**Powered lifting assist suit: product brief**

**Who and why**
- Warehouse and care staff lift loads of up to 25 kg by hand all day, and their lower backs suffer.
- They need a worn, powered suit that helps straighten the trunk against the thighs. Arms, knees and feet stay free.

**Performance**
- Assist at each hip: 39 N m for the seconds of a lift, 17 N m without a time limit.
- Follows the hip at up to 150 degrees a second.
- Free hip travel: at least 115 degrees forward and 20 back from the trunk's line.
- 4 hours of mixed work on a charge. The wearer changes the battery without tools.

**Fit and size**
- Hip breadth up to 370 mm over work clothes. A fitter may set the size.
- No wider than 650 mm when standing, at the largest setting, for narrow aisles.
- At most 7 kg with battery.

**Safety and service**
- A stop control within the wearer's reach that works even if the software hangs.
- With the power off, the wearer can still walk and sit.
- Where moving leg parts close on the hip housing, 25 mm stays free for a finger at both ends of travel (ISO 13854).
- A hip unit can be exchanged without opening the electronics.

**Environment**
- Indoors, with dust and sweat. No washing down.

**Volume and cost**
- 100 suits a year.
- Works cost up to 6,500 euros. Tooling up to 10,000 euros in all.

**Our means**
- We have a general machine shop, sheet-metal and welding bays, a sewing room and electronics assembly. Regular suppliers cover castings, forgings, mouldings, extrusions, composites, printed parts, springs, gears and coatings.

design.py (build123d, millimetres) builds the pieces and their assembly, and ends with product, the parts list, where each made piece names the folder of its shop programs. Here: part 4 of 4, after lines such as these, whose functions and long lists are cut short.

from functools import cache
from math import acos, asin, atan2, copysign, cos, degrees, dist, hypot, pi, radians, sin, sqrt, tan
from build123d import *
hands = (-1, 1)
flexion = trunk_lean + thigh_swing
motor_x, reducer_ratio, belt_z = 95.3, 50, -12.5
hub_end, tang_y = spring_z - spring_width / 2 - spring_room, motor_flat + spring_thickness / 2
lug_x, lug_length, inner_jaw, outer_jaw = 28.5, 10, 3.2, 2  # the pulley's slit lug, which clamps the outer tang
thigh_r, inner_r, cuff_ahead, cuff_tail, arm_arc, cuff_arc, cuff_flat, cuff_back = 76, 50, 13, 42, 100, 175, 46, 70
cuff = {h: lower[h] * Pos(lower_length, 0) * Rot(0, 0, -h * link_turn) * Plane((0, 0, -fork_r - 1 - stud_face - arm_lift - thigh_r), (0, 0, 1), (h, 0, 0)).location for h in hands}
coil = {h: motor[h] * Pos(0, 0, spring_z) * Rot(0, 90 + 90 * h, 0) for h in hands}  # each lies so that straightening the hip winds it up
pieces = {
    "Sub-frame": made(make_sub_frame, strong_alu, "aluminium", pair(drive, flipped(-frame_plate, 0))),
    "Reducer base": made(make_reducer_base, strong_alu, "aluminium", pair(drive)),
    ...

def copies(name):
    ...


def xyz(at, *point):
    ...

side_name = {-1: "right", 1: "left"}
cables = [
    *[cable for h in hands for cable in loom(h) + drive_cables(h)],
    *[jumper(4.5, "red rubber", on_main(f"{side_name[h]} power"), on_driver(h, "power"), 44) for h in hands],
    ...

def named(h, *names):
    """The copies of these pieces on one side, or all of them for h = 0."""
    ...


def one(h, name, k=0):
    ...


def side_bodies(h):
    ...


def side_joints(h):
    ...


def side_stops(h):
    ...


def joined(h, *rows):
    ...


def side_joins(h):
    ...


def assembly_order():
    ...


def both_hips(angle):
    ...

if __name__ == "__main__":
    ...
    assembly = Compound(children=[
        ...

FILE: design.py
        *copies("Control housing"),  # Control housing
        *copies("Motor stator"),  # Motor stator
        *copies("Motor rotor"),  # Motor rotor
        *copies("Circular spline"),  # Circular spline
        *copies("Flexspline"),  # Flexspline
        *copies("Wave generator"),  # Wave generator
        *copies("Output outer ring"),  # Output outer ring
        *copies("Output inner ring"),  # Output inner ring
        *copies("Input outer ring"),  # Input outer ring
        *copies("Input inner ring"),  # Input inner ring
        *copies("Pulley outer ring"),  # Pulley outer ring
        *copies("Pulley inner ring"),  # Pulley inner ring
        *copies("Lip seal"),  # Lip seal
        *copies("Base O-ring"),  # Base O-ring
        *copies("Housing O-ring"),  # Housing O-ring
        *copies("Cap O-ring"),  # Cap O-ring
        *copies("Belt"),  # Belt
        *copies("Motor detector"),  # Motor detector
        *copies("Hip detector"),  # Hip detector
        *copies("Motor magnet"),  # Motor magnet
        *copies("Hip magnet"),  # Hip magnet
        *copies("Link dowel"),  # Link dowel
        *copies("Flexspline dowel"),  # Flexspline dowel
        *copies("Spring pin"),  # Spring pin
        *copies("Lower socket dowel"),  # Lower socket dowel
        *copies("Upper socket dowel"),  # Upper socket dowel
        *copies("Stud dowel"),  # Stud dowel
        *copies("Stop pin"),  # Stop pin
        *copies("Stop buffer"),  # Stop buffer
        *copies("Swing pin"),  # Swing pin
        *copies("Hinge bush"),  # Hinge bush
        *copies("Swivel bush"),  # Swivel bush
        *copies("Retaining ring"),  # Retaining ring
        *copies("Release lever"),  # Release lever
        *copies("Cuff buckle"),  # Cuff buckle
        *copies("Waist buckle"),  # Waist buckle
        *copies("Chest buckle"),  # Chest buckle
        *copies("Ladder lock"),  # Ladder lock
        *copies("Battery"),  # Battery
        *copies("Battery connector"),  # Battery connector
        *copies("Brake resistor"),  # Brake resistor
        *copies("Thermal cut-out"),  # Thermal cut-out
        *copies("Loom bush"),  # Loom bush
        *copies("Hip socket"),  # Hip socket
        *copies("Hip plug"),  # Hip plug
        *copies("Power switch"),  # Power switch
        *copies("Stop button"),  # Stop button
        *copies("Mode button"),  # Mode button
        *copies("Stop nut"),  # Stop nut
        *copies("Mode nut"),  # Mode nut
        *copies("Panel lamp"),  # Panel lamp
        *copies("Lamp nut"),  # Lamp nut
        *copies("Hip nut"),  # Hip nut
        *copies("Loom nut"),  # Loom nut
        *copies("Cross tube plug"),  # Cross tube plug
        *copies("Post plug"),  # Post plug
        *copies("Window grommet"),  # Window grommet
        *copies("Upper grommet"),  # Upper grommet
        *copies("Brake grommet"),  # Brake grommet
        *copies("Control gland"),  # Control gland
        *copies("Cord grip"),  # Cord grip
        *copies("Gland nut"),  # Gland nut
        *copies("Cable clip"),  # Cable clip
        *copies("Motor pillar"),  # Motor pillar
        *copies("Low pillar"),  # Low pillar
        *copies("Lid screw"),  # Lid screw
        *copies("Reducer screw"),  # Reducer screw
        *copies("Cap screw"),  # Cap screw
        *copies("Flexspline screw"),  # Flexspline screw
        *copies("Wave screw"),  # Wave screw
        *copies("Link screw"),  # Link screw
        *copies("Pulley screw"),  # Pulley screw
        *copies("Motor screw"),  # Motor screw
        *copies("Slide screw"),  # Slide screw
        *copies("Hub screw"),  # Hub screw
        *copies("Lug screw"),  # Lug screw
        *copies("Hip bracket screw"),  # Hip bracket screw
        *copies("Bracket screw"),  # Bracket screw
        *copies("Motor detector screw"),  # Motor detector screw
        *copies("Hip detector screw"),  # Hip detector screw
        *copies("Shell screw"),  # Shell screw
        *copies("Shell insert"),  # Shell insert
        *copies("Dome screw"),  # Dome screw
        *copies("Dome insert"),  # Dome insert
        *copies("Lower socket screw"),  # Lower socket screw
        *copies("Upper socket screw"),  # Upper socket screw
        *copies("Lower clamp screw"),  # Lower clamp screw
        *copies("Upper clamp screw"),  # Upper clamp screw
        *copies("Lower key screw"),  # Lower key screw
        *copies("Upper key screw"),  # Upper key screw
        *copies("Socket cover screw"),  # Socket cover screw
        *copies("Side plate screw"),  # Side plate screw
        *copies("Waist screw"),  # Waist screw
        *copies("Stud screw"),  # Stud screw
        *copies("Cuff screw"),  # Cuff screw
        *copies("Buckle screw"),  # Buckle screw
        *copies("Anchor screw"),  # Anchor screw
        *copies("Resistor screw"),  # Resistor screw
        *copies("Cut-out screw"),  # Cut-out screw
        *copies("Clip screw"),  # Clip screw
        *copies("Guard screw"),  # Guard screw
        *copies("Case screw"),  # Case screw
        *copies("Board screw"),  # Board screw
        *copies("Board insert"),  # Board insert
        *copies("Case cover screw"),  # Case cover screw
        *copies("Case cover insert"),  # Case cover insert
        *copies("Lid insert"),  # Lid insert
        *copies("Control screw"),  # Control screw
        *copies("Control insert"),  # Control insert
    ])

    product = {
        "name": "Powered lifting assist suit",
        "yearly": 100,
        "pieces": {name: entry for name, (maker, entry, places) in pieces.items()},
        "bodies": {"frame": ["Back frame-1"], **side_bodies(-1), **side_bodies(1)},
        # Screws in metal and the bearing nuts go in with medium thread locker, but for those that pass through ABS, which have a dry locking patch, and the thumb screws.
        # The back frame is TIG welded, with 2 mm fillets, and anodised afterwards.
        # Each lower wing is welded along the cross tube's underside out to its tip, and in front by stitches between the access holes.
        # "tie" is webbing reeved through a buckle's adjuster; each harness tab is sewn to itself, round the bar of its ladder lock
        "joins": [*side_joins(-1), *side_joins(1), *joined(
            0, ("Waist pad", "Waist stiffener", "glue"), ("Waist lining", "Waist pad", "glue"), ("Long chest strap", "Chest buckle", "tie"), ("Short chest strap", "Chest buckle", "tie"),
            ("Cushion end", "Cushion cover", "sew"), ("Cushion cover", "Back frame", "glue"), ("Board insert", "Back case", "press"), ("Case cover insert", "Back case", "press"), ("Lid insert", "Back case", "press"),
            ("Cross tube", "Back frame", "weld"), ("Battery", "Back case", "snap"), ("Brake grommet", "Back case", "snap"),
            ("Power switch", "Back case", "snap"), ("Control base", "Short chest strap", "sew"), ("Control insert", "Control base", "press")),
            *[[keeper, one(1, "Shoulder face"), "sew"] for keeper in named(0, "Cable keeper")]],
        "joints": side_joints(-1) + side_joints(1),
        "stops": side_stops(-1) + side_stops(1),
        "springs": [{"copy": one(h, "Spiral spring"), "from": [f"{side} rotor", xyz(coil[h], 0, tang_y, 0)], "to": [f"{side} pulley", xyz(coil[h], -lug_x, 0, 0)]} for h, side in side_name.items()],
        "couples": [couple for h, side in side_name.items() for couple in (
            {"follows": f"{side} input", "drive": f"{side} hip", "ratio": -reducer_ratio, "between": named(h, "Wave generator", "Flexspline"), "unit": True},
            {"follows": f"{side} motor", "drive": f"{side} input", "between": named(h, "First pulley", "Second pulley"), "belt": one(h, "Belt")})],
        # The reducer sets both ratings: 17 N m without end, 39 for the seconds of a lift. Through 100:1 at 70% that is 0.24 and 0.56 N m
        # in the motor, or 3.4 and 7.9 A; the motor bears 0.55 N m without end.
        # Rotor, spring, pulleys and wave generator come to 0.5 kg m2 at the hip: 6 N m in walking. A leg that stops dead from full speed winds the spring
        # 140 degrees, short of its stop, and gives 55 N m, inside the reducer's momentary limit.
        "drives": [{"joint": f"{side} hip", "by": named(h, "Motor stator", "Motor rotor"), "rated": 17, "peak": 39, "speed": 150, "brake": False} for h, side in side_name.items()],
        "tools": [{"on": one(h, "Thigh shell"), "at": xyz(cuff[h], 0, cuff_ahead + thigh_r, 0), "payload_kg": 12.5} for h in hands],

        # Rails: pack 25.2 V, 12 A peak -> blade connector -> main board's fuse -> relay -> both drivers (6 A each; 7.9 A in a winding). The pack is charged off the suit.
        # Returned energy, 140 W for a second at most and 8 W on average, goes into the pack. Only if its protection or the relay has opened does the rail pass a full pack's 29.4 V:
        # a comparator then switches the brake resistor on at 31.5 V and off at 31 (5.6 A, by its own leads). The thermal cut-out lies in series with it,
        # and the processor reads the switch's drain: if the switch sticks or the cut-out opens, it sounds the alarm and drops the relay.
        # The comparator takes its 5 V from the motor rail, so it also works when the hips are moved with the suit off or the pack out.
        # Logic: 1 A slow-blow fuse -> rocker switch -> 5 V 0.5 A converter -> 3.3 V on each board; 12 V for the gates is made on each driver.
        # Each motor: its driver's bridge by the phase lead; Hall sensors and thermistor by the Hall lead. Both detectors: the driver's SPI by one lead. All run in the loom, by the hip plug on the case.
        # Stop button: by the control cable, which also carries the mode button, it feeds the relay's coil, the switched and fused precharge, and the enable of each gate driver.
        # Lamps: 3.3 V 5 mA a colour from the main board, by the same cable (8 cores). One shows the charge and flashes on a fault, the other shows the mode.
        # The sounder on the main board (5 V 50 mA) warns at 20% of charge; from 10% the assist fades out over a minute.
        # Drivers: CAN and that stop line from the main board. No holding brakes, no fan.
        "cables": cables,
        "order": assembly_order(),
        "show": [
            {"move": both_hips(55) | {"right upper hinge": 16, "left upper hinge": 16, "right lower hinge": -8, "left lower hinge": -8, "right pad swivel": 8, "left pad swivel": 8}, "seconds": 1.3},
            {"move": both_hips(-flexion) | {"right upper hinge": -30, "left upper hinge": -30, "right lower hinge": 30, "left lower hinge": 30, "right pad swivel": -8, "left pad swivel": -8}, "seconds": 1.7},
            {"move": {"right hip": -8, "left hip": -55}, "seconds": 0.8},
            {"move": {"right hip": -55, "left hip": -8}, "seconds": 1},
            {"move": {f"{side} {joint}": 0 for side in side_name.values() for joint in ("hip", "upper hinge", "lower hinge", "pad swivel")}, "seconds": 1.2}],
        "stands": False,
        "mounted": named(0, "Side plate"),  # the wearer carries it, by belt and harness
        "spec": {"grams": 6800, "volts": 25.2, "watts": 180, "run_hours": 4,
                 "loads": [{"joint": f"{side} hip", "newton_metres": 39} for side in side_name.values()]},
    }
